We supply motors to a large builder of routers, cutters and packaging machines, which renegotiates our prices every year. Its axes now stall or lose steps unnoticed, and it wants a closed-loop stepper motor of NEMA 34 size for its existing drive. That drive gives 6 A a phase from 30 to 100 V DC.

The motor bolts to an aluminium machine plate of at least 250 x 250 x 6 mm, in air of up to 50 °C with dry dust but no spray. Its leads run forward along the body to a duct at the plate.

| Need | Target or limit |
|---|---|
| Volume | 50,000 a year |
| Price delivered | 48 euros at most |
| Holding torque at 6 A a phase | 6 N m; shaft and key to carry 6.5 N m |
| Steps, top speed | 200 a turn, 1200 rpm at light load |
| Feedback | 1000 lines, two differential channels, 5 V |
| Load across the shaft | 220 N, 20 mm from the mounting face |
| Load along the shaft | 60 N either way, without float |
| Rotor inertia | 3200 g cm² at most |
| Phase resistance, with lead | 0.55 ohm at most |
| Winding rise, both phases at 6 A | 80 K at most |
| Length behind mounting face | 135 mm at most |
| Height over the lead exit | 110 mm at most |
| Mass | 3.7 kg at most |
| Flange | 86 mm square; four 6.5 mm holes on a 69.6 mm square; pilot 60 +0/-0.05 mm, 1.6 mm high |
| Mounting bolts | M6 with 10 mm heads, from the motor's side |
| Shaft | 14 h6, 40 mm long, key 5 x 5 x 25 |
| Leads | power 450 mm, signal 330 mm, each ±15; four-pole 5.08 mm plug and DE-9 plug; 40 N pull on each |

# The design

**What the belt does to the shaft**

The worst case is a tight belt: 220 N across the shaft, 20 mm out. With bearing centres 9 and 91 mm behind the mounting face, the front bearing carries 220 x 111 / 82 = 298 N and the rear one 78 N. A 14 mm shaft passes through a 15 mm bearing bore, so the front bearing needs that bore. Both are 6202, rated at over 7 kN, which is far stronger than this load needs. The grinding undercut behind the output end is 13.5 mm across and 22.5 mm from the load, so it bends at 220 x 22.5 / 241 = 21 MPa.

**Diameter or length**

Torque grows with rotor diameter squared times length, and inertia with diameter to the fourth power. A 51 mm rotor with 54 mm of iron needs 6 / (π/2 x 0.051² x 0.054) = 27 kPa of shear at the gap. A 45 mm rotor would need 69 mm of iron at the same shear, which takes the motor just past 135 mm. A 55 mm rotor of equal torque would have about 3200 g cm², right at the limit, and would take 2 mm of depth from the slots. So it is 51.

Fifty rotor teeth give 200 steps. Eight stator poles stand 45° apart, which is six and a quarter tooth pitches, so each phase change moves the rotor a quarter pitch.

**Feeding the teeth with magnet**

One magnet between two 27 mm cores is the cheapest rotor. But a 46 x 19.3 mm ring has 1370 mm² of face, and a 27 mm core has 4330 mm² of rim to feed. Two magnets with four 13.5 mm cores double the magnet area for each millimetre of rim. A 3 mm aluminium spacer keeps the two pairs apart magnetically. The shaft is stainless 303, because ordinary steel would short-circuit the magnets through their bores.

Paired cores must stand half a tooth pitch apart. Each sheet has a tab in its bore that runs in a slot along the shaft, and its teeth lie a quarter pitch off that tab. A core that is turned over is then half a pitch off its partner, and one die serves all four. At 6.5 N m the tabs press on the slot's side with 6500 / 8.7 = 750 N over 54 mm², or 14 MPa.

**Sheets at the right price**

Strip 0.35 mm thick loses less at the 1000 Hz of top speed, but takes about 189 sheets a stator instead of 132. The price decides for 0.5 mm M400-50A, stamped with half-sheared pegs that lock the stack without welding. The 51 mm rotor sheets can come from the disc that falls out of the stator's 51.2 mm bore.

**Keeping 0.1 mm of air**

The gap is 0.1 mm a side, so the bearings must find the stator's own bore. Each bell has a spigot of 51.17 mm for that honed 51.2 mm bore, turned in one clamping with its bearing pocket. At those sizes a bell sits at most 0.015 mm off centre; the tolerances of bore, spigot and bearings must still be summed against the gap. The rotor is ground between the shaft's centres.

A tube round the stator would also align the bells. At 2 mm of wall it would leave 2.7 mm of yoke in place of 4.7, where half the flux of an 8 mm pole must pass. So the stack is the housing, held between the bells by four M4 x 85 screws. Gutters in its corners leave 6.3 mm from each mounting bolt's axis to the wall, room for the 10 mm heads.

**Keeping the shaft from floating**

The rear bearing lies on its pocket's floor and takes a push directly. A wave washer before the front bearing preloads both. Squeezed 0.8 mm, it gives E b t³ N⁴ / (2.4 D³) x Do/Di x 0.8 = 91 N. At 0.6 mm it would give 68 N, and with the shaft pointing down a 60 N pull and the rotor's own 10 N would overcome that. The price is a third more stress in the washer, 920 MPa. The 91 N rests on the gauged room for the washer, since 0.05 mm of error costs 6 N. A shim chosen for each motor holds it.

**Copper in, heat out**

Four coils a phase of 22 turns make 15.3 m of wire. At 0.9 mm that is 0.42 ohm, and the lead adds 0.02. With 0.8 mm wire the sum would reach 0.55 before the connection board is counted.

Loose film liners would need eight strips and separate end pieces. Two insulators in glass-filled PA6 line the slots instead, each with eight skirts 32.7 mm long. They taper from 1.75 to 1.2 mm so that the plastic fills them and they leave the mould. Varnish fills the space beside the taper, since air there would hold the heat in. A ring-shaped board joins the sixteen coil ends.

**Castings that share their holes**

Milling bells from bar would waste more than half of the metal, so at this volume both bells and the encoder cover are die-cast in A380. Only the holes and the faces that locate something are machined. Tie screws enter the rear bell from the front and cover screws from the rear, in the same four bores. That saves four bosses.

**An encoder without its own bearings**

A complete encoder would bring bearings and a case that the motor already has. Instead a glass disc with 1000 lines sits on a hub that stops on a shaft shoulder. The board slides in from the side, with its 12 mm slot round the 10 mm shaft, and two dowels place it. The disc then runs in the reader's fork with 0.55 mm on one side and 0.9 mm on the other, and the gap needs no adjustment.

**A lead that arrives finished**

The encoder lead is bought with a plug on each end. Its inner plug is 13.8 mm wide and would not pass a gland for a 5.5 mm cable. One moulded hood therefore covers both lead openings and spans the joint between rear bell and cover. Its four screws squeeze a slit grommet and close two jaws, which bite each jacket from 5.5 to 4.4 mm. The cores behind lie slack.

**Order of building, and service**

- The stator is stacked, insulated, wound, soldered, varnished and honed.
- The cores are pressed on the shaft with unmagnetised rings, ground and lacquered, and the bearings go on.
- The stator goes on the rear bell, its power cores sliding into an open notch. Rotor, front bell and tie screws follow.
- One pulse magnetises the closed motor, so no live rotor has to be guided through the 0.1 mm gap.
- Code wheel, encoder board, cover, saddle, grommet and hood follow, and the power plug comes last.

Service goes in from the hood and cover, as far as the code wheel. The rotor stays in.

**Check against the brief**

- Volume: not shown. Stamping, die-casting and moulding suit it, but winding and honing times are still to be worked out.
- Price: not costed yet against the 48 euros, which must precede release. Served by 0.5 mm strip, one rotor die, die-cast bells, shared screw bores, slot-lining insulators and an encoder without bearings.
- Holding torque: estimated at 6.4 N m, to be tested. Shaft and key: met; 6.5 N m puts 929 N on the key, about 21 MPa in a hub with 2 mm of grip, and 13 MPa of twist in the undercut; 303 yields at about 200.
- Steps: met, 200. Speed: to be tested. Winding inductance leaves an estimated 1.3 N m at 1200 rpm. That falls with the rail, and the 30 V case needs its own sum.
- Feedback: met, 1000 lines with a differential driver on 5 V.
- 220 N across: met; 21 MPa, or 63 if the groove triples it, against about 240 MPa of fatigue strength.
- 60 N along: met for a push; with preload and rotor the rear bearing takes 161 N of about 1.8 kN allowed. A pull is to be tested. With the shaft pointing down, the rotor's own 10 N makes it 60 + 10 = 70 N against 91 N of preload, or 85 N with the loosest shim. The washer's own tolerance comes on top, and may take no more than the 15 N between them.
- Inertia: met, about 2740 of 3200 g cm², of which the cores are 2440.
- Resistance: met on calculation, about 0.46 of 0.55 ohm with the board.
- Winding rise: estimated at 67 K on the plate, to be tested. It depends on the varnish; poor filling adds about 18 K and breaks the limit. Unmounted in still air the estimate is 83 K, so a bench run at full current needs a plate. In 50 °C air the coils reach 117 °C, within class B's 130. The power cores beside them have PVC for 105 °C, so their heat must be calculated, or better insulation chosen.
- Length: met, 120 of 135 mm. Height: met, 98.5 of 110 mm. Mass: met, 3.3 of 3.7 kg.
- Flange and shaft: met; the pilot is 59.98 mm, the shaft 13.99 mm. Bolt heads: met; the blend at the flange leaves 5.3 mm for their 5 mm radius.
- Leads: lengths and plugs met; the 40 N pull is to be tested.
- Dust: to be tested. At the front only the bearing's shield stands behind a 1 mm gap round the shaft.

design.py (build123d, millimetres) builds the pieces and their assembly, and ends with product, the parts list, where each made piece names the folder of its shop programs. Its other words: bodies: what moves as one, the first standing still; joins: how the copies of a body hold; joints: a tree, each at 0 in the pose drawn; flexible: thin and springy; cables: drawn only; order: each copy with the way it comes from, and how far; show: about six seconds of the product at work; stands: false if it is held, hung or bolted down; mounted: what a wall, door or bench holds; set: formed after fitting; part_of: the larger machine; in_place: wound, tied or threaded where it sits; carries: the load of its use; yearly: how many are made in a year; spec: the ratings, loads, sizes and flows of such a product; drives: what moves each axis; tools: tool points with their payload. Part 1 of 2:

FILE: design.py
"""Closed-loop hybrid stepper motor: 86 mm frame with a 60 mm pilot, 6 N m, 200 steps a turn, 1000-line encoder."""
import functools
import math

from build123d import *


# Body
FRAME = 86
HALF = FRAME / 2
RIDGE, RIDGE_R, GUTTER_R = 28.5, 3.5, 6
BELL_L, STACK_L, COVER_L = 17, 66, 20
FLANGE_T, FLANGE_R, EDGE_R, BLEND_R = 9.5, 4, 0.8, 1
FLANGE_FACE_D = 116.5  # beyond it, the corners of the mounting face are chamfered
MOUNT_PITCH, MOUNT_D = 69.6, 6.5  # NEMA 34 hole pattern
PILOT_D, PILOT_H = 59.98, 1.6
DISH_D, DISH_DEPTH = 43, 1  # dish inside the pilot
DIMPLE_D, DIMPLE_AT, DIMPLE_DEPTH = 5.5, 15.5, 0.3  # two round marks in the dish
TIE_AT, TIE_D, TIE_L, TIE_HOLE = (24, 38), 4, 85, 4.5  # thread and length
HEAD_DEPTH, TIE_NOTCH_W = 4.5, 11
COVER_REBATE, COVER_REBATE_R = (19.5, 34.5), 3.5
COVER_SCREW_D, COVER_SCREW_L, COVER_HOLE = 3, 20, 3.4  # thread and length
HOOD_SEAT = HALF - 0.5

# Die castings: stock, draft and insides
STOCK, DRAFT_OUT, DRAFT_IN, LEAD_IN, FIT = 0.5, 0.6, 3, 0.4, 0.03
ROOM, ROOM_R, FLOOR_R, INSIDE_WALL = 39.3, 3, 1.5, 38
FRONT_DEPTH, REAR_DEPTH, COVER_DEPTH = 11.5, 15, 17.5
SPIGOT_H, SPIGOT_BORE = 1.5, 47.2
BOSS_D, GROOVE_DEPTH, RIB_W = 40, 13.5, 3
RELIEF_D, RELIEF_DEPTH = 27, 0.5
FRONT_HOLE, REAR_HOLE = 16, 12
REGISTER_D, REGISTER_H, REGISTER_DEPTH = 80, 1.5, 1.8
LOBE_CORE_D, LOBE_CORE_DEPTH = 5, 13
NOTCH_W, NOTCH_DEPTH, POWER_NOTCH_W = 14, 12, 17
LEDGE_W, LEDGE_L, LEDGE_DEPTH, LEDGE_R = 22, 7, 1.5, 2.5
POST_R, POST_D, POST_TOP = 22, 7, 21.5
TIE_THREAD, COVER_THREAD, POST_THREAD = 8, 6, 5.5
TIE_DRILLED, POST_DRILLED = 9.5, 6.5
DOWEL_AT, DOWEL_D, DOWEL_L = (19, 5.5), 2.5, 6
DOWEL_SEAT, DOWEL_REAMED, DOWEL_PILOT, DOWEL_DRILLED = 2.48, 4.6, 2.3, 5.6
PITCH = {2.5: 0.45, 3: 0.5, 4: 0.7}

# Laminations
SHEET = 0.5
STATOR_SHEETS = round(STACK_L / SHEET)  # nominal: the die gauges the strip, and adds or drops sheets to hold the stack within 0.25
POLES, POLE_TEETH, TEETH = 8, 6, 50
TOOTH_ANGLE, POLE_ANGLE = 360 / TEETH, 360 / POLES
ROTOR_D, AIR_GAP = 51, 0.1
BORE = ROTOR_D + 2 * AIR_GAP
GAP_W, GAP_ROOT, GAP_DEPTH = 1.95, 1.3, 1.2  # tooth roots without the punch's corner radius
YOKE, POLE_W, SHOE_BACK, SLOT_MOUTH = 38.3, 8, 27.8, 2.75
PEG_W, PEG_H, PEG_GRIP, ROTOR_PEG_R = 3, 0.25, 0.02, 17
CORE_SHEETS, CORE_BORE, CORE_LEAD_IN = 27, 19, 0.3
TAB_W, TAB_AT, TAB_SLOT_W, TAB_SLOT_AT = 4.96, 8.2, 5, 8  # a tab in the bore of each rotor sheet runs in a slot along the shaft
# The teeth stand a quarter pitch off the tab, so a core that is turned over stands half a pitch off its partner
ROTOR_GAPS = [(k + 1 / 4) * TOOTH_ANGLE for k in range(TEETH)]
CORE_L = CORE_SHEETS * SHEET
MAGNET_D, MAGNET_BORE, MAGNET_T, SPACER_T = 46, 19.3, 2, 3
ROTOR_L = 4 * CORE_L + 2 * MAGNET_T + SPACER_T

# Winding: 22 turns a coil, four coils a phase, rated 0.5 ohm with the lead and 4.3 mH
# Each insulator lines half of every slot with a skirt, which tapers from 1.75 at its root to 1.2 at its tip
SKIRT_T, SKIRT_PLAY, SKIRT_DRAFT, SKIRT_R, SKIRT_MOUTH = 1.75, 0.05, 0.5, 0.4, 3.2
SKIRT_GAP = 0.6  # between the tips of two skirts, for the stack's tolerance; the wire passes 1.8 off the iron there, in varnish
SWELL = 0.3  # the poles' flanks centre an insulator, and it has this much more room at the yoke for damp and heat
SKIRT_L, LINING = (STACK_L - SKIRT_GAP) / 2, SKIRT_PLAY + SKIRT_T
RIM_AT = YOKE - SWELL - LINING
SADDLE_T, SADDLE_R = 1.5, 1.4
RIM_T, RIM_H, CHEEK_CORNER = SKIRT_T, 8.5, 2
PIN_AT, PIN_D, PIN_H, PIN_RIB, STAKED_D = 38.4, 1.8, 4.4, 2.8, 3.2
FORK_W, FORK_SLOT, FORK_LIP, FINISH_OUT = 3, 0.94, 0.25, 0.5
WIRE, WIRE_PLAY, FIRST_ROW, ROW_PITCH, LAYER_PITCH = 0.9, 0.06, 30, 1.03, 1
# Each layer's first and last row: the coil lies against shoe, pole and yoke, which take its heat
LAYERS = [(0, 5), (5, 2), (2, 5), (5, 2), (2, 5)]
ENAMEL = 0.04  # grade 2 winding wire to IEC 60317, drawn over its enamel
BOARD_T, BOARD_SEAT, TAIL = 1.6, 10.5, 0.8  # the connection board stands 2 above the rim and 4 above the coils
RING_AT, RING_BORE, COIL_HOLE, LEAD_HOLE, PIN_HOLE = 38, 55, 1.15, 1.4, 2
LEAD_PADS = [((k - 2) * 3.2, 36.3) for k in range(4)]

# Shaft, measured from the mounting face
SHAFT_D, SHAFT_OUT, TIP_CHAMFER = 13.99, 40, 0.5  # 14 h6
KEY_W, KEY_L, KEY_DEPTH, KEYWAY_W = 5, 25, 3, 4.96  # DIN 6885 key 5 x 5 x 25 in a keyway 5 P9
KEY_FLOOR = SHAFT_D / 2 - KEY_DEPTH
BEARING_BORE, BEARING_D, BEARING_W, INNER_RING_D = 15, 35, 11, 21.4  # 6202
BEARING_IN, WASHER_ROOM = 2.5, 0.7
JOURNAL_D, COLLAR_D, SEAT_D, NECK_D, STUB_D = 15.01, 21, 19.06, 10, 7.99  # journals 15 k6, knurled core seat, stub 8 g6
UNDERCUT_W, UNDERCUT_DEPTH, CENTRE_D = 1.5, 0.25, 3
SHAFT_END, FLAT_L, FLAT_AT = -116, 6, 3.5
# The wave washer gives 91 N at 920 MPa as fitted; pressed flat, 0.2 further on, it gives 114 N at 1150 MPa and still springs back
WASHER_D, WASHER_BORE, WASHER_T, WASHER_FREE, WASHER_PRESS = 34.5, 28, 0.5, 1.5, 0.2
SHIM_D, SHIM_BORE, SHIM_T = 34.8, 25, 0.5  # DIN 988, gauged from 0.1 to 0.9 to hold the washer's room within 0.05

# Places along the axis
STACK_FRONT = -BELL_L
STACK_REAR = STACK_FRONT - STACK_L
COVER_JOINT = STACK_REAR - BELL_L
ROTOR_FRONT = STACK_FRONT - (STACK_L - ROTOR_L) / 2
FRONT_SHOULDER, REAR_SHOULDER = STACK_FRONT + BEARING_IN, STACK_REAR - BEARING_IN
OUTPUT_SHOULDER, NECK_SHOULDER = FRONT_SHOULDER + BEARING_W + 1, REAR_SHOULDER - BEARING_W
# The rear bearing lies on its floor and takes a push on the shaft; the wave washer preloads both from the front
REAR_FLOOR = BEARING_IN + BEARING_W
FRONT_FLOOR = REAR_FLOOR + WASHER_ROOM + SHIM_T
HUB_FACE = -109

# Encoder
DISC_D, DISC_BORE, DISC_T = 25.4, 11, 0.55
DISC_GAP = 0.55  # behind the disc; 0.9 stays before it, of which a hard pull on the shaft takes 0.2
HUB_D, HUB_BORE, HUB_L, HUB_PILOT_L, SET_SCREW_AT = 15, 8, 7, 1.2, 4.1
HUB_PILOT_D, HUB_EDGE = 10.8, 0.3  # the pilot leaves room to centre the disc's track on the hub's bore
SET_SCREW_D, SET_SCREW_L = 3, 4
PCB_W, PCB_LOW, PCB_HIGH, PCB_SLOT, PCB_HOLE, PCB_DOWEL_HOLE = 44, -14, 29.5, 12, 3.2, 2.55
PCB_SCREW_D, PCB_SCREW_L = 3, 6
READER_W, READER_FROM, READER_TO, READER_H, READER_THROAT, READER_GAP = 14, 8.5, 18.5, 8, 14, 2
READER_ROW, SOCKET_ROW = 16.5, 23
READER_PINS = [((k - 1.5) * 2, READER_ROW) for k in range(4)]
READER_PEGS, READER_PEG_D, READER_PEG_HOLE = [(x, READER_ROW) for x in (-5.7, 5.7)], 1.5, 1.55
SOCKET_PINS = [((k - 2.5) * 2, SOCKET_ROW) for k in range(6)]  # Molex Micro-Latch, 2 mm pitch
READER_HOLE, SOCKET_HOLE = 0.8, 0.8
PLUG_WIRE_Z, PLUG_L = 2.5, 7.5

# Hood, grommet and lead saddle, measured from the hood's front face and its seat
HOOD_L, HOOD_W, HOOD_H, HOOD_TOP_W, HOOD_SKIRT, HOOD_SLOPE = 32, 35, 13, 24, 4, 6
HOOD_SCREWS = [(x, y) for x in (-7, -23.5) for y in (-14, 14)]
HOOD_SCREW_D, HOOD_SCREW_L, HOOD_HOLE, POCKET_W = 2.5, 8, 2.9, 6  # thread and length
POCKET_FLOOR = 4.5
HOOD_WALL, HOOD_DRAFT, CHANNEL_W, BAY_L = 2, 1, 18, 6
CABLE_D, CABLE_Y, CABLE_Z = 5.5, 3.8, 4.2
SLEEVE_D, SLEEVE_L = 7.2, 3.8
WINDOW_W, WINDOW_H, SQUEEZE = 16, 8.2, 0.6  # 11% of the rubber's section, 18% at the jackets
LIP_W, LIP_H, LIP_T = 19.4, HOOD_H - HOOD_WALL + SQUEEZE, 2
GROMMET_NECK = HOOD_WALL + 0.2
SLIT_W, SLIT_MOUTH, SLIT_H = 1.2, 2.4, 1.4  # the grommet opens underneath to go over the finished leads
# Behind the grommet, a jaw in the hood and one on the saddle bite each jacket from 5.5 to 4.4
JAW_AT, JAW_T, JAW_R, JAW_GAP, BITE = GROMMET_NECK + LIP_T + 0.2, 2, 3.2, 0.8, 0.55
KEEL_W, KEEL_H, KEEL_DRAFT, SADDLE_PLAY, JACKET_SPARE = 15.6, 2, 10, 0.1, 2.6
LABEL_L, LABEL_W, LABEL_R, LABEL_T, LABELS_AT = 15.5, 30, 1, 0.1, (-71, -25.3)

# Plugs and packing tie
TERMINAL_PITCH, TERMINAL_L, TERMINAL_NOSE, TERMINAL_LOW, TERMINAL_HIGH = 5.08, 18.2, 8.3, -3.6, 11.4  # 5.08 mm pluggable terminal block
TERMINALS = [(k - 1.5) * TERMINAL_PITCH for k in range(4)]
CLAMP_AT, PORT_Y = -12.5, 1.2
DSUB_W, DSUB_H, DSUB_NUTS, DSUB_SHELL, DSUB_FLANGE_T = 30.8, 12.5, 25, 6, 0.8  # DE-9 to IEC 60807-3
DSUB_PINS = [((k - (n - 1) / 2) * 2.77, y) for n, y in ((5, 1.42), (4, -1.42)) for k in range(n)]
GRIP_L = 38
POWER_CORE, SIGNAL_CORE, TIE_WIRE, BUNDLE = 1.7, 1, 1.5, (9, 16)
PAN_HEAD = {2.5: (5, 2.1), 3: (5.6, 2.4), 4: (8, 3.1)}  # ISO 7045

UP = (Align.CENTER, Align.CENTER, Align.MIN)
DOWN = (Align.CENTER, Align.CENTER, Align.MAX)


def tan(angle):
    return math.tan(math.radians(angle))


def turned(point, angle):
    c, s = math.cos(math.radians(angle)), math.sin(math.radians(angle))
    return point[0] * c - point[1] * s, point[0] * s + point[1] * c


def tie_places(hand=1):
    """The four tie screws stand in a pinwheel; hand -1 is the same seen from the rear, or the four free ridges."""
    return [turned((hand * TIE_AT[0], TIE_AT[1]), 90 * k) for k in range(4)]


MOUNTS = [turned((MOUNT_PITCH / 2, MOUNT_PITCH / 2), 90 * k) for k in range(4)]
POSTS = [turned((POST_R, 0), angle) for angle in (45, 135)]
DOWELS = [(side * DOWEL_AT[0], DOWEL_AT[1]) for side in (-1, 1)]
ROTOR_PEGS = [turned((ROTOR_PEG_R, 0), 90 * k) for k in range(4)]
PINS = [turned((PIN_AT, 0), (k + 0.5) * POLE_ANGLE) for k in range(POLES)]
STATOR_GAPS = [p * POLE_ANGLE + (k - (POLE_TEETH - 2) / 2) * TOOTH_ANGLE for p in range(POLES) for k in range(POLE_TEETH - 1)]


def body_corners():
    """The square with a gutter at each corner: x, y and radius."""
    corner = [((HALF, RIDGE), RIDGE_R), ((RIDGE, RIDGE), GUTTER_R), ((RIDGE, HALF), RIDGE_R)]
    return [(*turned(point, 90 * k), r) for k in range(4) for point, r in corner]


def rounded(corners, z=0):
    """A sketch at height z through corners (x, y, radius)."""
    with BuildSketch(Plane.XY.offset(z)) as sketch:
        Polygon(*[c[:2] for c in corners], align=None)
        for x, y, r in corners:
            if r:
                fillet(sketch.vertices().sort_by_distance((x, y, 0))[0], r)
    return sketch.sketch


def octagon(apothem, radius, z=0):
    return rounded([(*turned((apothem, apothem * tan(POLE_ANGLE / 2)), k * POLE_ANGLE), radius) for k in range(POLES)], z)


def lathe(points):
    """A half section (radius, z), to be revolved about Z."""
    with BuildSketch(Plane.XZ) as sketch:
        Polygon(*points, align=None)
    return sketch.sketch


def drafted(sketch, height, angle):
    """A level sketch drawn up (or down) by height, with its walls leaning in by angle."""
    base = Plane((0, 0, sketch.vertices()[0].Z), z_dir=(0, 0, height))
    with BuildPart() as prism:
        extrude(sketch, abs(height), dir=base.z_dir)
        draft([f for f in prism.faces() if abs(f.normal_at().Z) < 0.5], base, angle)
    return prism.part


def core_pin(d, depth):
    """A tapered pin of the die, standing on the raw joint face."""
    with BuildPart() as pin:
        with Locations((0, 0, -STOCK)):
            Cone(d / 2, d / 2 - (depth + STOCK) * tan(DRAFT_IN), depth + STOCK, align=UP)
        fillet(pin.edges().sort_by(Axis.Z)[-1], EDGE_R)
    return pin.part


def room(depth, hub=True):
    """The drafted octagonal hollow of a casting, round its hub."""
    with BuildPart() as hollow:
        add(drafted(octagon(ROOM, ROOM_R, -STOCK), depth + STOCK, DRAFT_IN))
        if hub:
            with Locations((0, 0, -SPIGOT_H)):
                Cone(BORE / 2 + STOCK, BORE / 2 + STOCK + BELL_L * tan(DRAFT_IN), BELL_L, align=UP, mode=Mode.SUBTRACT)
        fillet(hollow.faces().sort_by(Axis.Z)[-1].edges(), FLOOR_R)
    return hollow.part


def hub_cores(floor, hole, face):
    """What the die leaves out of a bell's hub: the raw bearing pocket, the shaft hole, and a groove between four ribs."""
    slope = tan(DRAFT_IN)
    pocket = BEARING_D / 2 - STOCK / 2
    with BuildPart() as cores:
        revolve(lathe([(BOSS_D / 2 - (BEARING_IN + SPIGOT_H) * slope, -SPIGOT_H), (SPIGOT_BORE / 2, -SPIGOT_H),
                       (SPIGOT_BORE / 2 - (GROOVE_DEPTH + SPIGOT_H) * slope, GROOVE_DEPTH),
                       (BOSS_D / 2 + (GROOVE_DEPTH - BEARING_IN) * slope, GROOVE_DEPTH)]), Axis.Z)
        for angle in (45, 135):
            with BuildSketch(Plane.XY.offset(BEARING_IN + STOCK)) as rib:
                Rectangle(FRAME, RIB_W, rotation=angle)
            add(drafted(rib.sketch, BELL_L, -DRAFT_IN), mode=Mode.SUBTRACT)
        fillet(cores.edges().filter_by_position(Axis.Z, BEARING_IN + 1, GROOVE_DEPTH + 1), EDGE_R)
        revolve(lathe([(0, -SPIGOT_H), (POST_R, -SPIGOT_H), (POST_R, BEARING_IN),
                       (pocket, BEARING_IN), (pocket - (floor - STOCK - BEARING_IN) * slope, floor - STOCK),
                       (RELIEF_D / 2 + STOCK / 2, floor - STOCK), (RELIEF_D / 2 - RELIEF_DEPTH / 2, floor + RELIEF_DEPTH),
                       (hole / 2 + LEAD_IN, floor + RELIEF_DEPTH), (hole / 2, face), (0, face)]), Axis.Z)
        fillet(cores.faces().filter_by(Plane.XY).filter_by_position(Axis.Z, floor - STOCK - 0.01, floor - STOCK + 0.01)
               .sort_by(SortBy.AREA)[-1].outer_wire().edges(), EDGE_R)
    return cores.part


def raw_spigot():
    """The ring that is turned to fit the stator's bore."""
    return lathe([(0, -SPIGOT_H), (BORE / 2 + STOCK, -SPIGOT_H), (BORE / 2 + STOCK + (SPIGOT_H - STOCK) * tan(DRAFT_IN), -STOCK), (0, -STOCK)])


def bell_turning(floor):
    """What one clamping takes off a bell: joint face, spigot and bearing pocket 35 H7."""
    spigot, pocket = (BORE - FIT) / 2, BEARING_D / 2
    with BuildPart() as chips:
        revolve(lathe([(spigot, 0), (spigot, LEAD_IN - SPIGOT_H), (spigot - 2 * LEAD_IN, -SPIGOT_H - LEAD_IN),
                       (FRAME, -SPIGOT_H - LEAD_IN), (FRAME, 0)]), Axis.Z)
        revolve(lathe([(0, BEARING_IN - LEAD_IN), (pocket + 2 * LEAD_IN, BEARING_IN - LEAD_IN), (pocket, BEARING_IN + LEAD_IN),
                       (pocket, floor), (0, floor)]), Axis.Z)
    return chips.part


def lead_notch(width, depth):
    """The way for a lead's cores through a casting's top wall, open toward the joint face."""
    with BuildPart() as notch:
        with BuildSketch(Plane.XZ.offset(-HALF - 1)) as side:
            with Locations((0, -2 * STOCK)):
                Trapezoid(width, depth + 2 * STOCK, 90 - DRAFT_IN, align=(Align.CENTER, Align.MIN))
            fillet(side.vertices().group_by(Axis.Y)[-1], 1)
        extrude(amount=HALF + 1 - INSIDE_WALL + FLOOR_R)
    return notch.part


def hood_holes(joint):
    """The two hood screws that go into the casting whose joint face lies there: x and z in the casting."""
    return [(y, joint - STACK_REAR - x) for x, y in HOOD_SCREWS if 0 < joint - STACK_REAR - x < BELL_L]


def hood_seat(joint):
    """What the mill takes off the top of a casting: the hood's flat seat and its two tapped holes."""
    with BuildPart() as chips:
        with Locations((0, HOOD_SEAT, 0)):
            Box(FRAME, 2, FRAME, align=(Align.CENTER, Align.MIN, Align.CENTER))
        with BuildSketch(Plane.XZ.offset(-HOOD_SEAT)):
            with Locations(*hood_holes(joint)):
                Circle(HOOD_SCREW_D / 2)
        extrude(amount=HOOD_SEAT - INSIDE_WALL)
    return chips.part


@functools.cache
def front_skin():
    """The front bell's outer form, before its hollows."""
    top, root = BELL_L + STOCK, BELL_L - FLANGE_T
    body = drafted(rounded(body_corners(), top), -top - STOCK, DRAFT_OUT)
    # A blend between the gutters and the flange, which runs out short of the flange's rounded edge
    with BuildPart() as blend:
        add(body)
        with Locations((0, 0, root)):
            Box(2 * FRAME, 2 * FRAME, BLEND_R, align=UP)
        fillet(blend.faces().filter_by_position(Axis.Z, root - 0.01, root + 0.01).sort_by(SortBy.AREA)[-1].inner_wires()[0].edges(), BLEND_R)
        with BuildSketch(Plane.XY.offset(root + BLEND_R)):
            RectangleRounded(FRAME - 2 * BLEND_R, FRAME - 2 * BLEND_R, FLANGE_R)
        extrude(amount=-3 * BLEND_R, taper=20, mode=Mode.INTERSECT)
    with BuildPart() as skin:
        add(drafted(rounded([(*turned((HALF, HALF), 90 * k), FLANGE_R) for k in range(4)], top), -FLANGE_T - STOCK, DRAFT_OUT))
        fillet(skin.faces().sort_by(Axis.Z)[0].edges(), EDGE_R)
        add(body)
        add(blend.part)
    return skin.part


@functools.cache
def tie_notches():
    """Recesses for the tie screws' heads, open to the flange's sides."""
    with BuildSketch(Plane.XY.offset(BELL_L + STOCK)) as mouth:
        with Locations((TIE_AT[0], TIE_AT[1] + TIE_NOTCH_W / 2)):
            SlotCenterToCenter(TIE_NOTCH_W, TIE_NOTCH_W, rotation=90)
    with BuildPart() as notches:
        with PolarLocations(0, 4):
            add(drafted(mouth.sketch, -HEAD_DEPTH - STOCK, 1.5 * DRAFT_IN))
        fillet(notches.edges().group_by(Axis.Z)[0], EDGE_R)
    return notches.part


@functools.cache
def mount_cores():
    """Tapered leads through the flange, which the drill opens to size."""
    lead, length = (MOUNT_D - STOCK) / 2, FLANGE_T + STOCK
    with BuildPart() as pins:
        with Locations(*[(x, y, BELL_L + STOCK) for x, y in MOUNTS]):
            Cone(lead - length * tan(DRAFT_IN), lead, length, align=DOWN)
    return pins.part


@functools.cache
def dimples():
    """Two round marks in the floor of the pilot's dish."""
    with BuildPart() as marks:
        with Locations(*[(0, y, BELL_L + PILOT_H - DISH_DEPTH) for y in (-DIMPLE_AT, DIMPLE_AT)]):
            Cone(DIMPLE_D / 2 - DIMPLE_DEPTH, DIMPLE_D / 2, DIMPLE_DEPTH, align=DOWN)
    return marks.part


@functools.cache
def front_casting():
    face, pilot, dish = BELL_L + STOCK, BELL_L + PILOT_H + STOCK, BELL_L + PILOT_H - DISH_DEPTH
    with BuildPart() as bell:
        add(front_skin())
        add(room(FRONT_DEPTH), mode=Mode.SUBTRACT)
        revolve(raw_spigot(), Axis.Z)
        revolve(lathe([(0, face), (PILOT_D / 2 + 1.5 * STOCK, face), (PILOT_D / 2 + STOCK, pilot), (DISH_D / 2 + STOCK, pilot),
                       (DISH_D / 2, dish), (0, dish)]), Axis.Z)
        add(hub_cores(FRONT_FLOOR, FRONT_HOLE, dish), mode=Mode.SUBTRACT)
        add(dimples(), mode=Mode.SUBTRACT)
        add(tie_notches(), mode=Mode.SUBTRACT)
        add(mount_cores(), mode=Mode.SUBTRACT)
        with Locations(*tie_places(-1)):
            add(core_pin(LOBE_CORE_D, LOBE_CORE_DEPTH), mode=Mode.SUBTRACT)
        with Locations(*tie_places()):
            add(core_pin(TIE_HOLE - STOCK, BELL_L - HEAD_DEPTH - 2), mode=Mode.SUBTRACT)
    return bell.part


def make_front_bell():
    pilot, corner, top = PILOT_D / 2, FLANGE_FACE_D / 2, BELL_L + PILOT_H
    with BuildPart() as bell:
        add(front_casting())
        add(bell_turning(FRONT_FLOOR), mode=Mode.SUBTRACT)
        revolve(lathe([(0, top), (pilot - LEAD_IN, top), (pilot, top - LEAD_IN), (pilot, BELL_L), (corner, BELL_L),
                       (corner + 2, BELL_L - 2), (corner + 2, top + 1), (0, top + 1)]), Axis.Z, mode=Mode.SUBTRACT)
        with Locations(*MOUNTS):
            Hole(MOUNT_D / 2)
        with Locations(*tie_places()):
            Hole(TIE_HOLE / 2)
    return bell.part


@functools.cache
def rear_casting():
    face, top = BELL_L + STOCK, BELL_L + REGISTER_H
    with BuildPart() as bell:
        add(drafted(rounded(body_corners(), face), -face - STOCK, DRAFT_OUT))
        add(room(REAR_DEPTH), mode=Mode.SUBTRACT)
        add(lead_notch(POWER_NOTCH_W, REAR_DEPTH), mode=Mode.SUBTRACT)
        revolve(raw_spigot(), Axis.Z)
        with Locations((0, 0, face)):
            Cone(REGISTER_D / 2 + 1.5 * STOCK, REGISTER_D / 2 + STOCK, top - face, align=UP)
        with Locations(*[(x, y, top) for x, y in POSTS + DOWELS]):
            Cone(POST_D / 2, POST_D / 2 - STOCK, POST_TOP + STOCK - top, align=UP)
        roots = bell.edges().filter_by(GeomType.CIRCLE).filter_by_position(Axis.Z, top - 0.01, top + 0.01)
        fillet([e for e in roots if abs(e.radius - POST_D / 2) < 0.01], EDGE_R)
        add(hub_cores(REAR_FLOOR, REAR_HOLE, top), mode=Mode.SUBTRACT)
        with Locations(*tie_places()):
            add(core_pin(LOBE_CORE_D, LOBE_CORE_DEPTH), mode=Mode.SUBTRACT)
        with Locations(*tie_places(-1)):
            add(core_pin(TIE_D - 1, TIE_THREAD - STOCK), mode=Mode.SUBTRACT)
    return bell.part


def make_rear_bell():
    register, top = (REGISTER_D - 2 * FIT) / 2, BELL_L + REGISTER_H
    with BuildPart() as bell:
        add(rear_casting())
        add(bell_turning(REAR_FLOOR), mode=Mode.SUBTRACT)
        revolve(lathe([(register - 2 * LEAD_IN, top + LEAD_IN), (register, top - LEAD_IN), (register, BELL_L), (FRAME, BELL_L),
                       (FRAME, top + LEAD_IN)]), Axis.Z, mode=Mode.SUBTRACT)
        split(bisect_by=Plane.XY.offset(POST_TOP), keep=Keep.BOTTOM)
        add(hood_seat(STACK_REAR), mode=Mode.SUBTRACT)
        # Ledges beside the power lead's notch, which carry the saddle
        with BuildSketch(Plane.XZ.offset(-HOOD_SEAT)):
            RectangleRounded(LEDGE_W, 2 * LEDGE_L, LEDGE_R)
        extrude(amount=LEDGE_DEPTH, mode=Mode.SUBTRACT)
        with Locations(*tie_places(-1)):
            Hole((COVER_SCREW_D - PITCH[COVER_SCREW_D]) / 2)
            Cylinder((TIE_D - PITCH[TIE_D]) / 2, TIE_DRILLED, align=UP, mode=Mode.SUBTRACT)
            Cylinder(TIE_D / 2, TIE_THREAD, align=UP, mode=Mode.SUBTRACT)
            with Locations((0, 0, BELL_L)):
                Cylinder(COVER_SCREW_D / 2, COVER_THREAD, align=DOWN, mode=Mode.SUBTRACT)
        with Locations(*[(x, y, POST_TOP) for x, y in POSTS]):
            Cylinder((PCB_SCREW_D - PITCH[PCB_SCREW_D]) / 2, POST_DRILLED, align=DOWN, mode=Mode.SUBTRACT)
            Cylinder(PCB_SCREW_D / 2, POST_THREAD, align=DOWN, mode=Mode.SUBTRACT)
        with Locations(*[(x, y, POST_TOP) for x, y in DOWELS]):
            Cylinder(DOWEL_PILOT / 2, DOWEL_DRILLED, align=DOWN, mode=Mode.SUBTRACT)
            Cylinder(DOWEL_SEAT / 2, DOWEL_REAMED, align=DOWN, mode=Mode.SUBTRACT)
    return bell.part


@functools.cache
def cover_skin():
    with BuildPart() as skin:
        add(drafted(rounded(body_corners(), -STOCK), COVER_L + STOCK, DRAFT_OUT))
        fillet(skin.faces().sort_by(Axis.Z)[-1].edges(), EDGE_R)
    return skin.part


@functools.cache
def cover_cores():
    """The encoder's room, the lead's notch, and the cored ridges."""
    with BuildPart() as cores:
        add(room(COVER_DEPTH, hub=False))
        add(lead_notch(NOTCH_W, NOTCH_DEPTH))
        with Locations(*tie_places()):
            add(core_pin(LOBE_CORE_D, COVER_DEPTH))
        with Locations(*tie_places(-1)):
            add(core_pin(COVER_SCREW_D, TIE_THREAD - STOCK))
    return cores.part


@functools.cache
def cover_casting():
    with BuildSketch(Plane.XY.offset(COVER_L + STOCK)) as mouth:
        with Locations((-COVER_REBATE[0], COVER_REBATE[1])):
            RectangleRounded(COVER_L, COVER_L, COVER_REBATE_R, align=(Align.MAX, Align.MIN))
    with BuildPart() as rebates:
        with PolarLocations(0, 4):
            add(drafted(mouth.sketch, -HEAD_DEPTH - STOCK, DRAFT_IN))
        fillet(rebates.edges().group_by(Axis.Z)[0], LEAD_IN)
    with BuildPart() as cover:
        add(cover_skin())
        add(cover_cores(), mode=Mode.SUBTRACT)
        add(rebates.part, mode=Mode.SUBTRACT)
    return cover.part


def make_encoder_cover():
    register = REGISTER_D / 2
    with BuildPart() as cover:
        add(cover_casting())
        revolve(lathe([(0, -1), (FRAME, -1), (FRAME, 0), (register + LEAD_IN, 0), (register, LEAD_IN), (register, REGISTER_DEPTH),
                       (0, REGISTER_DEPTH)]), Axis.Z, mode=Mode.SUBTRACT)
        add(hood_seat(COVER_JOINT), mode=Mode.SUBTRACT)
        with Locations(*tie_places(-1)):
            Hole(COVER_HOLE / 2)
    return cover.part


def across_slot(points):
    """Points on one side of a winding slot, followed by their mirror images on the other."""
    return points + [(*turned((p[0], -p[1]), POLE_ANGLE), *p[2:]) for p in points[-2::-1]]


def on_shoe(gap, y):
    """The point at y on a line that far off the back of a pole's shoe, which lies square to the slot."""
    x, rise = turned((SHOE_BACK + gap, 0), POLE_ANGLE / 2)
    return x + (rise - y) * tan(POLE_ANGLE / 2), y


def slot_wall(gap, mouth, yoke=YOKE):
    """From a mouth of that width along shoe, pole and yoke to the slot's middle, that far off the iron."""
    side, back = POLE_W / 2 + gap, yoke - gap
    return [turned((SHOE_BACK + gap, -mouth / 2), POLE_ANGLE / 2), on_shoe(gap, side), (back, side), (back, back * tan(POLE_ANGLE / 2))]


def slot_corners():
    """A winding slot, from its mouth round to its mouth."""
    return across_slot([turned((BORE / 2 - 1, -SLOT_MOUTH / 2), POLE_ANGLE / 2), *slot_wall(0, SLOT_MOUTH)])


def tooth_gap(radius, way):
    """The gap between two teeth at that radius, cut outward (1) or inward (-1)."""
    root, mouth, flare = radius + way * GAP_DEPTH, radius - way * GAP_DEPTH / 4, (GAP_W - GAP_ROOT) / 8
    return [(mouth, -GAP_W / 2 - flare), (root, -GAP_ROOT / 2), (root, GAP_ROOT / 2), (mouth, GAP_W / 2 + flare)][::way]


@functools.cache
def stator_outline():
    with BuildSketch() as outline:
        add(rounded(body_corners()))
        Circle(BORE / 2, mode=Mode.SUBTRACT)
        with PolarLocations(0, POLES):
            Polygon(*slot_corners(), align=None, mode=Mode.SUBTRACT)
        with Locations(*[Rot(Z=angle) for angle in STATOR_GAPS]):
            Polygon(*tooth_gap(BORE / 2, 1), align=None, mode=Mode.SUBTRACT)
        with Locations(*tie_places()):
            Circle(TIE_HOLE / 2, mode=Mode.SUBTRACT)
    return outline.sketch


@functools.cache
def rotor_outline():
    with BuildSketch() as outline:
        Circle(ROTOR_D / 2)
        Circle(CORE_BORE / 2, mode=Mode.SUBTRACT)
        with Locations((0, TAB_AT)):
            Rectangle(TAB_W, CORE_BORE / 2, align=(Align.CENTER, Align.MIN))
        with Locations(*[Rot(Z=angle) for angle in ROTOR_GAPS]):
            Polygon(*tooth_gap(ROTOR_D / 2, -1), align=None, mode=Mode.SUBTRACT)
    return outline.sketch


def lamination(outline, pegs, end):
    """A sheet whose half-sheared pegs lock into the next; the end sheet has holes for them."""
    with BuildPart() as sheet:
        extrude(outline, SHEET)
        with Locations(*pegs):
            Box(PEG_W, PEG_W, SHEET if end else PEG_H, align=UP, mode=Mode.SUBTRACT)
            if not end:
                with Locations((0, 0, SHEET)):
                    Box(PEG_W + PEG_GRIP, PEG_W + PEG_GRIP, PEG_H, align=UP)
    return sheet.part


def make_stator_lamination():
    return lamination(stator_outline(), tie_places(-1), end=False)


def make_stator_end_lamination():
    return lamination(stator_outline(), tie_places(-1), end=True)


def make_rotor_lamination():
    return lamination(rotor_outline(), ROTOR_PEGS, end=False)


def make_rotor_end_lamination():
    """Its chamfer leads the rotor into the stator's bore."""
    with BuildPart() as sheet:
        add(lamination(rotor_outline(), ROTOR_PEGS, end=True))
        with Locations((0, 0, SHEET)):
            Cone(ROTOR_D / 2 - CORE_LEAD_IN + SHEET, ROTOR_D / 2 - CORE_LEAD_IN, SHEET, align=DOWN, mode=Mode.INTERSECT)
    return sheet.part


def ring(outside, bore, height):
    with BuildPart() as part:
        Cylinder(outside / 2, height, align=UP)
        Hole(bore / 2)
    return part.part


def make_magnet():
    return ring(MAGNET_D, MAGNET_BORE, MAGNET_T)


def make_stack_spacer():
    return ring(MAGNET_D, MAGNET_BORE, SPACER_T)


def skirt_root():
    """The section of a skirt: it follows the slot's wall, and is open at the mouth for the winding needle."""
    sides = []
    for gap, radius in ((SKIRT_PLAY, SKIRT_T), (LINING, SKIRT_R)):
        lip, *corners = slot_wall(gap, SKIRT_MOUTH, YOKE - SWELL)
        sides.append(across_slot([(*lip, 0), *[(*corner, radius) for corner in corners]]))
    return rounded(sides[0] + sides[1][::-1])


def cheek_root():
    """The section of a cheek: across the pole, and along both shoes over the skirts' lips."""
    (inner_lip, corner, *_), (outer_lip, *_) = slot_wall(LINING, SKIRT_MOUTH), slot_wall(SKIRT_PLAY, SKIRT_MOUTH)
    half = [corner, inner_lip, outer_lip, on_shoe(SKIRT_PLAY, corner[1] - SKIRT_T * tan(POLE_ANGLE / 4))]
    return rounded([(x, -y, 0) for x, y in half[::-1]] + [(x, y, 0) for x, y in half])


@functools.cache
def bobbin():
    """What both insulators have: a rim along the yoke, a saddle and a cheek on each pole, and a skirt in each slot."""
    cheek = on_shoe(LINING, POLE_W / 2 + LINING)[0] - SKIRT_T / 2
    with BuildPart() as pole:
        # Cheek that keeps the coil off the rotor; its corners are cut for the needle
        add(drafted(cheek_root(), RIM_H, DRAFT_OUT))
        tips = pole.edges().group_by(Axis.Z)[-1].sort_by(Axis.Y)
        chamfer([tips[0], tips[-1]], CHEEK_CORNER)
        with BuildSketch(Plane.YZ.offset(cheek)) as saddle:
            Rectangle(POLE_W + 2 * LINING, SADDLE_T, align=(Align.CENTER, Align.MIN))
            fillet(saddle.vertices().group_by(Axis.Y)[-1], SADDLE_R)
        extrude(amount=RIM_AT + RIM_T / 2 - cheek)
    with BuildPart() as insulator:
        add(drafted(octagon(RIM_AT + RIM_T, SKIRT_T), RIM_H, DRAFT_OUT))
        add(drafted(octagon(RIM_AT, SKIRT_R), RIM_H, -DRAFT_OUT), mode=Mode.SUBTRACT)
        with PolarLocations(0, POLES):
            add(pole.part)
            add(drafted(skirt_root(), -SKIRT_L, SKIRT_DRAFT))
    return insulator.part


def make_insulator():
    return bobbin()


def wire_forks():
    """A fork on the cheek and one on the rim: the winder presses a coil's start and finish into them, and they aim both at the board."""
    (start, finish), lean = coil_ends(0), RIM_H * tan(DRAFT_OUT)
    with BuildPart() as forks:
        for (x, y), wall in ((start, on_shoe(SKIRT_T / 3, start[1])[0]), (finish, RIM_AT + RIM_T / 2)):
            tip = x + math.copysign(FORK_LIP, x - wall)
            with BuildSketch():
                with Locations(((wall + tip) / 2, y)):
                    Rectangle(abs(tip - wall), FORK_W)
            extrude(amount=RIM_H, taper=DRAFT_OUT)
            with BuildSketch(Plane.XY.offset(RIM_H)):
                with Locations((tip, y)):
                    Rectangle(2 * FORK_LIP + FORK_SLOT + 2 * lean, FORK_SLOT + 2 * lean)
            extrude(amount=-RIM_H, taper=DRAFT_OUT, mode=Mode.SUBTRACT)
    return forks.part


def board_pin():
    """As moulded, it stands 2 above the wires' tips, and so finds the connection board before they do."""
    with BuildPart() as pin:
        Cone(PIN_D / 2, PIN_D / 2 - PIN_H * tan(DRAFT_OUT), PIN_H, align=UP)
        chamfer(pin.edges().sort_by(Axis.Z)[-1], LEAD_IN)
    return pin.part


def staked_pin():
    """The same pin, with what stood above the board melted into a head."""
    with BuildPart() as pin:
        add(board_pin())
        split(bisect_by=Plane.XY.offset(BOARD_T), keep=Keep.BOTTOM)
        melted = board_pin().volume - pin.part.volume
        with Locations((0, 0, BOARD_T)):
            Cylinder(STAKED_D / 2, melted / (math.pi * STAKED_D ** 2 / 4), align=UP)
    return pin.part


def rear_insulator(pin):
    with BuildPart() as insulator:
        add(bobbin())
        # Ribs in the rim's corners carry the board
        with BuildSketch():
            with PolarLocations(PIN_AT - PIN_RIB / 2, POLES, POLE_ANGLE / 2):
                Rectangle(PIN_RIB + RIM_T / 4, PIN_RIB, align=(Align.MIN, Align.CENTER))
        extrude(amount=BOARD_SEAT, taper=DRAFT_OUT)
        with PolarLocations(0, POLES):
            add(wire_forks())
        with Locations(*[(x, y, BOARD_SEAT) for x, y in PINS]):
            add(pin)
    return insulator.part


def make_rear_insulator():
    return rear_insulator(staked_pin())


def coil_corners():
    """The wire's way round a pole, as (point, bend radius): it moves on half a row at each end, and changes layer at the rear."""
    def corner(row, layer, side, rear):
        off = WIRE_PLAY + WIRE / 2 + layer * LAYER_PITCH
        z = SADDLE_T + off if rear else -STACK_L - SADDLE_T - off
        return Vector(FIRST_ROW + row * ROW_PITCH, side * (POLE_W / 2 + LINING + off), z), SADDLE_R + off

    way = []
    for layer, (first, last) in enumerate(LAYERS):
        step = 1 if last > first else -1
        for row in range(first, last + step, step):
            way += [corner(row, layer, 1, True), corner(row, layer, 1, False),
                    corner(row + step / 2, layer, -1, False), corner(row + step / 2, layer, -1, True)]
        # The last corner of a layer already lifts the wire to the next
        (point, radius), (higher, _) = way[-1], corner(last, layer + 1, -1, True)
        way[-1] = Vector(point.X, point.Y, higher.Z), radius
    # The last leg stands off the coil, to reach its fork
    way[-2:] = [(point - Vector(0, FINISH_OUT), radius) for point, radius in way[-2:]]
    for end in (0, -1):
        way[end] = Vector(way[end][0].X, way[end][0].Y, BOARD_SEAT + BOARD_T + TAIL), 0
    return way


def coil_ends(pole):
    """Where a coil's start and finish pass the connection board."""
    way = coil_corners()
    return [turned((p.X, p.Y), pole * POLE_ANGLE) for p, _ in (way[0], way[-1])]


def coil_straights():
    """The wire's straight runs, as (start, end); those across the pole lie half way between their neighbours."""
    way, straights = coil_corners(), []
    for (a, back), (b, radius) in zip(way, way[1:]):
        a, b = (Vector((a.X + b.X) / 2, p.Y, p.Z) for p in (a, b))
        along = (b - a).normalized()
        straights.append((a + along * back, b - along * radius))
    return straights


def make_coil():
    straights = coil_straights()
    path = [Line(*straights[0])]
    for (a, b), (c, d) in zip(straights, straights[1:]):
        come, go, chord = (b - a).normalized(), (d - c).normalized(), c - b
        if abs(chord.X) > WIRE_PLAY:
            # A corner that also steps along the pole is two tangent arcs.
            leg = (math.sqrt(chord.dot(come + go) ** 2 + 2 * chord.dot(chord)) - chord.dot(come + go)) / 2
            middle = (b + c + (come - go) * leg) / 2
            path.append(TangentArc(b, middle, tangent=come))
            b, come = middle, chord - (come + go) * leg
        path += [TangentArc(b, c, tangent=come), Line(c, d)]
    with BuildPart() as coil:
        with BuildSketch(Plane(straights[0][0])):
            Circle(WIRE / 2 + ENAMEL)
        sweep(path=Wire(path))
    return coil.part


def make_connection_board():
    with BuildPart() as board:
        extrude(octagon(RING_AT, 0), BOARD_T)
        Hole(RING_BORE / 2)
        with Locations(*PINS):
            Hole(PIN_HOLE / 2)
        with Locations(*[end for pole in range(POLES) for end in coil_ends(pole)]):
            Hole(COIL_HOLE / 2)
        with Locations(*LEAD_PADS):
            Hole(LEAD_HOLE / 2)
    return board.part


# Each half of the shaft, from its tip to the collar: diameter, and the shoulder at which it ends
FRONT_STEPS = [(SHAFT_D, OUTPUT_SHOULDER), (JOURNAL_D, FRONT_SHOULDER), (COLLAR_D, ROTOR_FRONT)]
REAR_STEPS = [(STUB_D, HUB_FACE), (NECK_D, NECK_SHOULDER), (JOURNAL_D, REAR_SHOULDER), (SEAT_D, ROTOR_FRONT)]
# Run-outs for the grinding wheel: the ground diameter, and where the groove begins
UNDERCUTS = [(SHAFT_D, OUTPUT_SHOULDER), (JOURNAL_D, FRONT_SHOULDER), (JOURNAL_D, REAR_SHOULDER - UNDERCUT_W), (STUB_D, HUB_FACE - UNDERCUT_W)]


def stepped(tip, steps):
    """The outline (radius, z) of one half of the shaft, with a lead-in at each step."""
    way, points, start, edge = math.copysign(1, steps[0][1] - tip), [], tip, TIP_CHAMFER
    for d, end in steps:
        points += [(d / 2 - edge, start), (d / 2, start + way * edge), (d / 2, end)]
        start, edge = end, 0.3
    return points


def key_outline(width, beyond=0):
    """A key with one round end, lying along Z from 0 on the XZ plane."""
    with BuildSketch(Plane.XZ) as outline:
        with Locations((0, KEY_W / 2)):
            Circle(width / 2)
            Rectangle(width, KEY_L - KEY_W / 2 + beyond, align=(Align.CENTER, Align.MIN))
    return outline.sketch


def make_shaft():
    with BuildPart() as shaft:
        revolve(lathe([(0, SHAFT_END), *stepped(SHAFT_END, REAR_STEPS), *stepped(SHAFT_OUT, FRONT_STEPS)[::-1], (0, SHAFT_OUT)]), Axis.Z)
        for d, z in UNDERCUTS:
            with Locations((0, 0, z)):
                add(ring(d + 0.1, d - 2 * UNDERCUT_DEPTH, UNDERCUT_W), mode=Mode.SUBTRACT)
        for z, way in ((SHAFT_OUT, -1), (SHAFT_END, 1)):
            revolve(lathe([(0, z), (CENTRE_D / 2, z), (0, z + way * CENTRE_D / 2 / tan(30))]), Axis.Z, mode=Mode.SUBTRACT)
        extrude(Pos(0, KEY_FLOOR, SHAFT_OUT - KEY_L) * key_outline(KEYWAY_W, 1), KEY_W, dir=(0, 1, 0), mode=Mode.SUBTRACT)
        with BuildSketch(Plane.XZ.offset(-TAB_SLOT_AT)):
            with Locations((0, (ROTOR_FRONT + REAR_SHOULDER) / 2)):
                SlotCenterToCenter(ROTOR_FRONT - REAR_SHOULDER, TAB_SLOT_W, rotation=90)
        extrude(amount=-TAB_SLOT_W, mode=Mode.SUBTRACT)
        with Locations((0, FLAT_AT, SHAFT_END)):
            Box(NECK_D, 2, FLAT_L, align=(Align.CENTER, Align.MIN, Align.MIN), mode=Mode.SUBTRACT)
    return shaft.part


def make_key():
    with BuildPart() as key:
        extrude(key_outline(KEY_W), KEY_W, dir=(0, 1, 0))
        chamfer(key.edges().group_by(Axis.Y)[0] + key.edges().group_by(Axis.Y)[-1], 0.3)
    return key.part


def ball_track():
    race, middle = INNER_RING_D / 2, BEARING_W / 2
    return lathe([(race, middle - 1.2), (race, middle + 1.2), (race - 0.8, middle + 1), (race - 0.8, middle - 1)])


def make_bearing_inner_ring():
    with BuildPart() as inner:
        add(ring(INNER_RING_D, BEARING_BORE, BEARING_W))
        revolve(ball_track(), Axis.Z, mode=Mode.SUBTRACT)
    return inner.part


def make_bearing_outer_ring():
    shield_d, shield_depth = 29.8, 0.3
    with BuildPart() as outer:
        add(ring(BEARING_D, INNER_RING_D, BEARING_W))
        revolve(ball_track(), Axis.Z)
        with Locations((0, 0, 0), (0, 0, BEARING_W)):
            Cylinder(shield_d / 2, 2 * shield_depth, mode=Mode.SUBTRACT)
    return outer.part


def make_wave_washer():
    waves, rise = 3, WASHER_ROOM + WASHER_PRESS - WASHER_T
    with BuildLine() as rims:
        for d in (WASHER_BORE, WASHER_D):
            Spline(*[(*turned((d / 2, 0), a), rise * math.sin(math.radians(waves * a / 2)) ** 2) for a in range(0, 360, 10)], periodic=True)
    with BuildPart() as washer:
        add(Solid.extrude(Face.make_surface_from_curves(*rims.edges()), (0, 0, WASHER_T)))
    return washer.part


def make_shim():
    return ring(SHIM_D, SHIM_BORE, SHIM_T)


def make_dowel():
    with BuildPart() as dowel:
        Cylinder(DOWEL_D / 2, DOWEL_L, align=UP)
        chamfer(dowel.edges().filter_by(GeomType.CIRCLE), 0.2)
    return dowel.part


def make_disc_hub():
    pilot = HUB_PILOT_D / 2
    with BuildPart() as hub:
        revolve(lathe([(HUB_BORE / 2, 0), (pilot, 0), (pilot, HUB_PILOT_L), (HUB_D / 2, HUB_PILOT_L), (HUB_D / 2, HUB_L),
                       (HUB_BORE / 2, HUB_L)]), Axis.Z)
        chamfer(hub.edges().group_by(Axis.Z)[0], HUB_EDGE)
        with BuildSketch(Plane.XZ):
            with Locations((0, SET_SCREW_AT)):
                Circle(SET_SCREW_D / 2)
        extrude(amount=-HUB_D, mode=Mode.SUBTRACT)
    return hub.part


def make_code_disc():
    return ring(DISC_D, DISC_BORE, DISC_T)


def board_corners():
    """The encoder board, slotted so that it slides over the shaft under the disc: x, y and radius."""
    side = [(PCB_SLOT / 2, PCB_SLOT / 2, 4), (PCB_SLOT / 2, PCB_LOW, 2), (PCB_W / 2, PCB_LOW, 2), (PCB_W / 2, PCB_HIGH, 4)]
    return side + [(-x, y, r) for x, y, r in side[::-1]]


def make_encoder_board():
    with BuildPart() as board:
        extrude(rounded(board_corners()), BOARD_T, dir=(0, 0, 1))
        for places, d in ((POSTS, PCB_HOLE), (DOWELS, PCB_DOWEL_HOLE), (READER_PEGS, READER_PEG_HOLE), (READER_PINS, READER_HOLE),
                          (SOCKET_PINS, SOCKET_HOLE)):
            with Locations(*places):
                Hole(d / 2)
    return board.part


def make_encoder_reader():
    fork = STACK_REAR - HUB_FACE + HUB_PILOT_L + DISC_GAP - READER_GAP / 2 - POST_TOP - BOARD_T
    with BuildPart() as reader:
        with Locations((0, READER_FROM, 0)):
            Box(READER_W, READER_TO - READER_FROM, READER_H, align=(Align.CENTER, Align.MIN, Align.MIN))
        chamfer(reader.edges().group_by(Axis.Z)[-1], 0.6)
        with Locations((0, READER_THROAT, fork)):
            Box(DISC_D, DISC_D, READER_GAP, align=(Align.CENTER, Align.MAX, Align.CENTER), mode=Mode.SUBTRACT)
        with Locations(*READER_PINS):
            Cylinder(0.3, BOARD_T + TAIL, align=DOWN)
        with Locations(*READER_PEGS):
            Cylinder(READER_PEG_D / 2, BOARD_T, align=DOWN)
        chamfer(reader.edges().filter_by_position(Axis.Z, -BOARD_T - 0.01, -BOARD_T + 0.01), 0.3)
    return reader.part


def make_encoder_socket():
    with BuildPart() as socket:
        with Locations((0, SOCKET_ROW - 1.3, 0)):
            Box(14, 7.3, 4.8, align=(Align.CENTER, Align.MIN, Align.MIN))
        with Locations((0, SOCKET_ROW + 1, PLUG_WIRE_Z)):
            Box(12.6, PLUG_L, 3.4, align=(Align.CENTER, Align.MIN, Align.CENTER), mode=Mode.SUBTRACT)
            Box(9, PLUG_L, 3, align=(Align.CENTER, Align.MIN, Align.MIN), mode=Mode.SUBTRACT)
        with Locations(*SOCKET_PINS):
            Cylinder(0.3, BOARD_T + TAIL, align=DOWN)
    return socket.part


def make_board_plug():
    with BuildPart() as plug:
        with Locations((0, SOCKET_ROW + 1, PLUG_WIRE_Z)):
            Box(12.6, PLUG_L, 3.4, align=(Align.CENTER, Align.MIN, Align.CENTER))
            Box(8.8, PLUG_L, 2.3, align=(Align.CENTER, Align.MIN, Align.MIN))
        with Locations((0, SOCKET_ROW + 1 + PLUG_L, PLUG_WIRE_Z)):
            Box(13.8, 1.2, 4.6, align=(Align.CENTER, Align.MAX, Align.CENTER))
        with Locations(*[(x, y + 1 + PLUG_L, PLUG_WIRE_Z) for x, y in SOCKET_PINS]):
            Box(1.4, 2, 1.8, mode=Mode.SUBTRACT)
    return plug.part

@functools.cache
def hood_form(inset=0):
    """The hood's outside; with an inset, the room under walls of that thickness."""
    length, width, height = HOOD_L - 2 * inset, HOOD_W - 2 * inset, HOOD_H - inset
    with BuildPart() as form:
        with BuildSketch():
            with Locations((-HOOD_L / 2, 0)):
                RectangleRounded(length, width, EDGE_R)
        extrude(amount=height, taper=HOOD_DRAFT)
        for side in (-1, 1):
            flank = Plane((0, side * HOOD_TOP_W / 2, HOOD_H), z_dir=(0, side * (HOOD_H - HOOD_SKIRT), (HOOD_W - HOOD_TOP_W) / 2))
            split(bisect_by=flank.offset(-inset), keep=Keep.BOTTOM)
        split(bisect_by=Plane((HOOD_SLOPE - HOOD_L, 0, HOOD_H), z_dir=(-1, 0, 1)).offset(-inset), keep=Keep.BOTTOM)
    return form.part


@functools.cache
def hood_pockets():
    """Pockets for the screw heads, open to the top and the sides."""
    rise = HOOD_H + 1 - POCKET_FLOOR
    with BuildPart() as pockets:
        with BuildSketch(Plane.XY.offset(HOOD_H + 1)):
            with Locations(*[(x, y + math.copysign(POCKET_W / 2, y)) for x, y in HOOD_SCREWS]):
                SlotCenterToCenter(POCKET_W, POCKET_W + 2 * rise * tan(HOOD_DRAFT), rotation=90)
        extrude(amount=-rise, taper=HOOD_DRAFT)
    return pockets.part


def jaw_seats(side):
    """The two round seats of the upper (1) or lower (-1) jaw, across the leads."""
    with BuildSketch(Plane.YZ) as seats:
        with Locations(*[(y, CABLE_Z + side * (CABLE_D / 2 - BITE - JAW_R)) for y in (-CABLE_Y, CABLE_Y)]):
            Circle(JAW_R)
        with Locations((0, CABLE_Z)):
            Rectangle(HOOD_W, HOOD_H, align=(Align.CENTER, Align.MIN if side < 0 else Align.MAX), mode=Mode.SUBTRACT)
    return seats.sketch


@functools.cache
def hood_hollow():
    """Cable channel, side bays, the grommet's seat and window, the room under the jaw, and the screw holes."""
    with BuildPart() as window:
        with BuildSketch(Plane.YZ.offset(1)) as mouth:
            Trapezoid(WINDOW_W, WINDOW_H, 90 - HOOD_DRAFT, align=(Align.CENTER, Align.MIN))
            fillet(mouth.vertices().group_by(Axis.Y)[-1], SLEEVE_D / 2)
        extrude(amount=-HOOD_WALL - 2)
        add(hood_form(), mode=Mode.INTERSECT)
    with BuildPart() as hollow:
        middle = (HOOD_SCREWS[0][0] + HOOD_SCREWS[-1][0]) / 2
        for x, length, width in ((-HOOD_L, 2 * (HOOD_L - JAW_AT - JAW_T), CHANNEL_W), (middle, BAY_L, HOOD_W),
                                 (-HOOD_L, 3.7 * HOOD_WALL, HOOD_W), (0, 2 * JAW_AT, LIP_W + 0.6)):
            with BuildSketch():
                with Locations((x, 0)):
                    Rectangle(length, width)
            extrude(amount=HOOD_H, taper=HOOD_DRAFT)
        with BuildSketch(Plane.YZ):
            Trapezoid(CHANNEL_W, CABLE_Z + JAW_GAP / 2, 90 - HOOD_DRAFT, align=(Align.CENTER, Align.MIN))
        extrude(amount=-HOOD_L / 2)
        extrude(jaw_seats(1), HOOD_L / 2, dir=(-1, 0, 0))
        add(hood_form(HOOD_WALL), mode=Mode.INTERSECT)
        add(window.part)
        with Locations(*HOOD_SCREWS):
            Cone(HOOD_HOLE / 2 + POCKET_FLOOR * tan(HOOD_DRAFT), HOOD_HOLE / 2, POCKET_FLOOR, align=UP)
    return hollow.part


def make_hood():
    with BuildPart() as hood:
        add(hood_form())
        fillet(hood.faces().sort_by(Axis.Z)[-1].edges(), LEAD_IN)
        add(hood_pockets(), mode=Mode.SUBTRACT)
        add(hood_hollow(), mode=Mode.SUBTRACT)
    return hood.part


def slits(plane, height):
    """The section of the grommet's two slits, which narrow toward the leads."""
    top = SLIT_MOUTH - (SLIT_MOUTH - SLIT_W) * height / SLIT_H
    with BuildSketch(plane) as section:
        with Locations((-CABLE_Y, 0), (CABLE_Y, 0)):
            Polygon((-SLIT_MOUTH / 2, 0), (SLIT_MOUTH / 2, 0), (top / 2, height), (-top / 2, height), align=None)
    return section.sketch


def make_grommet():
    """It stands taller than the hood's window and roof, so that the hood's screws squeeze it round both jackets."""
    with BuildPart() as grommet:
        with BuildSketch() as neck:
            Trapezoid(WINDOW_W, WINDOW_H + SQUEEZE, 90 - HOOD_DRAFT, align=(Align.CENTER, Align.MIN))
            fillet(neck.vertices().group_by(Axis.Y)[-1], SLEEVE_D / 2)
        extrude(amount=-GROMMET_NECK)
        with BuildSketch(Plane.XY.offset(-GROMMET_NECK)) as lip:
            Rectangle(LIP_W, LIP_H, align=(Align.CENTER, Align.MIN))
            fillet(lip.vertices().group_by(Axis.Y)[-1], LIP_T)
        extrude(amount=-LIP_T)
        with Locations((-CABLE_Y, CABLE_Z), (CABLE_Y, CABLE_Z)):
            Cylinder(SLEEVE_D / 2, SLEEVE_L, align=UP)
            Hole(CABLE_D / 2)
        extrude(slits(Plane.XY, CABLE_Z / 2), 2 * SLEEVE_L, both=True, mode=Mode.SUBTRACT)
    return grommet.part


def make_lead_saddle():
    """It shuts the front of the rear bell's notch, carries the grommet, and is the lower jaw of the lead clamp."""
    length = LEDGE_L - 2 * SADDLE_PLAY
    with BuildPart() as saddle:
        with BuildSketch() as plate:
            with Locations((-LEDGE_L / 2, 0)):
                Rectangle(length, LEDGE_W - 4 * SADDLE_PLAY)
            fillet(plate.vertices().group_by(Axis.X)[0], LEDGE_R)
        extrude(amount=-LEDGE_DEPTH)
        with BuildSketch(Plane.XY.offset(-LEDGE_DEPTH)):
            with Locations((-LEDGE_L / 2, 0)):
                RectangleRounded(length - 2 * SADDLE_PLAY, KEEL_W, EDGE_R)
        extrude(amount=-KEEL_H, taper=KEEL_DRAFT)
        with BuildSketch():
            with Locations((-JAW_AT - JAW_T / 2, 0)):
                Rectangle(JAW_T, CHANNEL_W - 2 * LEAD_IN)
        extrude(amount=CABLE_Z - JAW_GAP / 2, taper=HOOD_DRAFT)
        extrude(jaw_seats(-1), LEDGE_L, dir=(-1, 0, 0), mode=Mode.SUBTRACT)
        # Two ribs fill the grommet's slits
        extrude(slits(Plane.YZ.offset(-SADDLE_PLAY), SLIT_H), JAW_AT + JAW_T / 2, dir=(-1, 0, 0))
    return saddle.part


def make_label():
    with BuildPart() as label:
        with BuildSketch():
            RectangleRounded(LABEL_L, LABEL_W, LABEL_R)
        extrude(amount=LABEL_T)
    return label.part


def make_pan_screw(d, length):
    across, high = PAN_HEAD[d]
    with BuildPart() as screw:
        with BuildSketch(Plane.XZ):
            with BuildLine():
                Polyline((0.3 * across, high), (0, high), (0, -length), (0.38 * d, -length), (d / 2, 0.12 * d - length),
                         (d / 2, 0), (across / 2, 0), (across / 2, 0.4 * high))
                TangentArc((across / 2, 0.4 * high), (0.3 * across, high), tangent=(-0.2, 1))
            make_face()
        revolve(axis=Axis.Z)
        for plane in (Plane.XZ, Plane.YZ):
            with BuildSketch(plane):
                Polygon((-0.27 * across, high), (-0.1 * across, 0.3 * high), (0.1 * across, 0.3 * high), (0.27 * across, high), align=None)
            extrude(amount=0.06 * across, both=True, mode=Mode.SUBTRACT)
    return screw.part


def make_set_screw():
    with BuildPart() as screw:
        Cylinder(SET_SCREW_D / 2, SET_SCREW_L, align=DOWN)
        chamfer(screw.edges().sort_by(Axis.Z)[0], 0.35)
        with BuildSketch():
            RegularPolygon(0.75, 6, major_radius=False)
        extrude(amount=-1.5, mode=Mode.SUBTRACT)
    return screw.part


def make_terminal_clamp():
    """Wire cage, slotted screw and socket contact of one pole of the power plug."""
    with BuildPart() as clamp:
        with Locations((0, PORT_Y, CLAMP_AT)):
            Box(3.8, 6, 5)
        with Locations(Location((0, TERMINAL_HIGH - 3, CLAMP_AT), (90, 0, 0))):
            Cylinder(1.8, 5, align=UP)
            Box(4, 0.7, 1.6, mode=Mode.SUBTRACT)
        with Locations((0, 0, -2.5)):
            Cylinder(1.5, TERMINAL_NOSE, align=DOWN)
            Box(1, 2.2, 5, align=DOWN, mode=Mode.SUBTRACT)
    return clamp.part


def make_power_plug():
    width, nose = 4 * TERMINAL_PITCH, TERMINAL_PITCH - 0.2
    with BuildPart() as plug:
        with BuildSketch(Plane.YZ):
            Polygon((TERMINAL_LOW, -TERMINAL_L), (TERMINAL_HIGH, -TERMINAL_L), (TERMINAL_HIGH, 0.3 - TERMINAL_NOSE),
                    (TERMINAL_HIGH - 2.3, 0.3 - TERMINAL_NOSE), (TERMINAL_HIGH - 2.3, -TERMINAL_NOSE), (TERMINAL_LOW, -TERMINAL_NOSE), align=None)
        extrude(amount=width / 2, both=True)
        # Keyed noses: round below, square above
        with BuildSketch():
            with Locations(*[(x, -0.3) for x in TERMINALS]):
                Circle(nose / 2)
                Rectangle(nose, 3.2, align=(Align.CENTER, Align.MIN))
            Rectangle(width - 1, 2.2, align=(Align.CENTER, Align.MIN))
        extrude(amount=-TERMINAL_NOSE)
        # Two latches
        for x in (-TERMINAL_PITCH, TERMINAL_PITCH):
            with BuildSketch(Plane.YZ.offset(x)):
                Polygon((4.6, -TERMINAL_NOSE), (7.2, -TERMINAL_NOSE), (5.4, -4), (4.2, -3.4), (3.8, -4.8), (4.6, -5.2), align=None)
            extrude(amount=0.9, both=True)
        with Locations(*[(x, 0) for x in TERMINALS]):
            Cylinder(1.5, TERMINAL_NOSE, align=DOWN, mode=Mode.SUBTRACT)
            with Locations(Location((0, TERMINAL_HIGH, CLAMP_AT), (90, 0, 0))):
                Cylinder(1.8, 6, align=UP, mode=Mode.SUBTRACT)
            with Locations((0, PORT_Y, CLAMP_AT)):
                Box(3.4, 4, TERMINAL_L, align=DOWN, mode=Mode.SUBTRACT)
            add(make_terminal_clamp(), mode=Mode.SUBTRACT)
    return plug.part


def dee(grow, z):
    """The inside of a male DE-9 shell, grown by that much."""
    with BuildSketch(Plane.XY.offset(z)) as outline:
        Trapezoid(17.8 + 2.4 * grow, 8.4 + 2 * grow, 80, rotation=180)
        fillet(outline.vertices(), 2.4 + grow)
    return outline.sketch
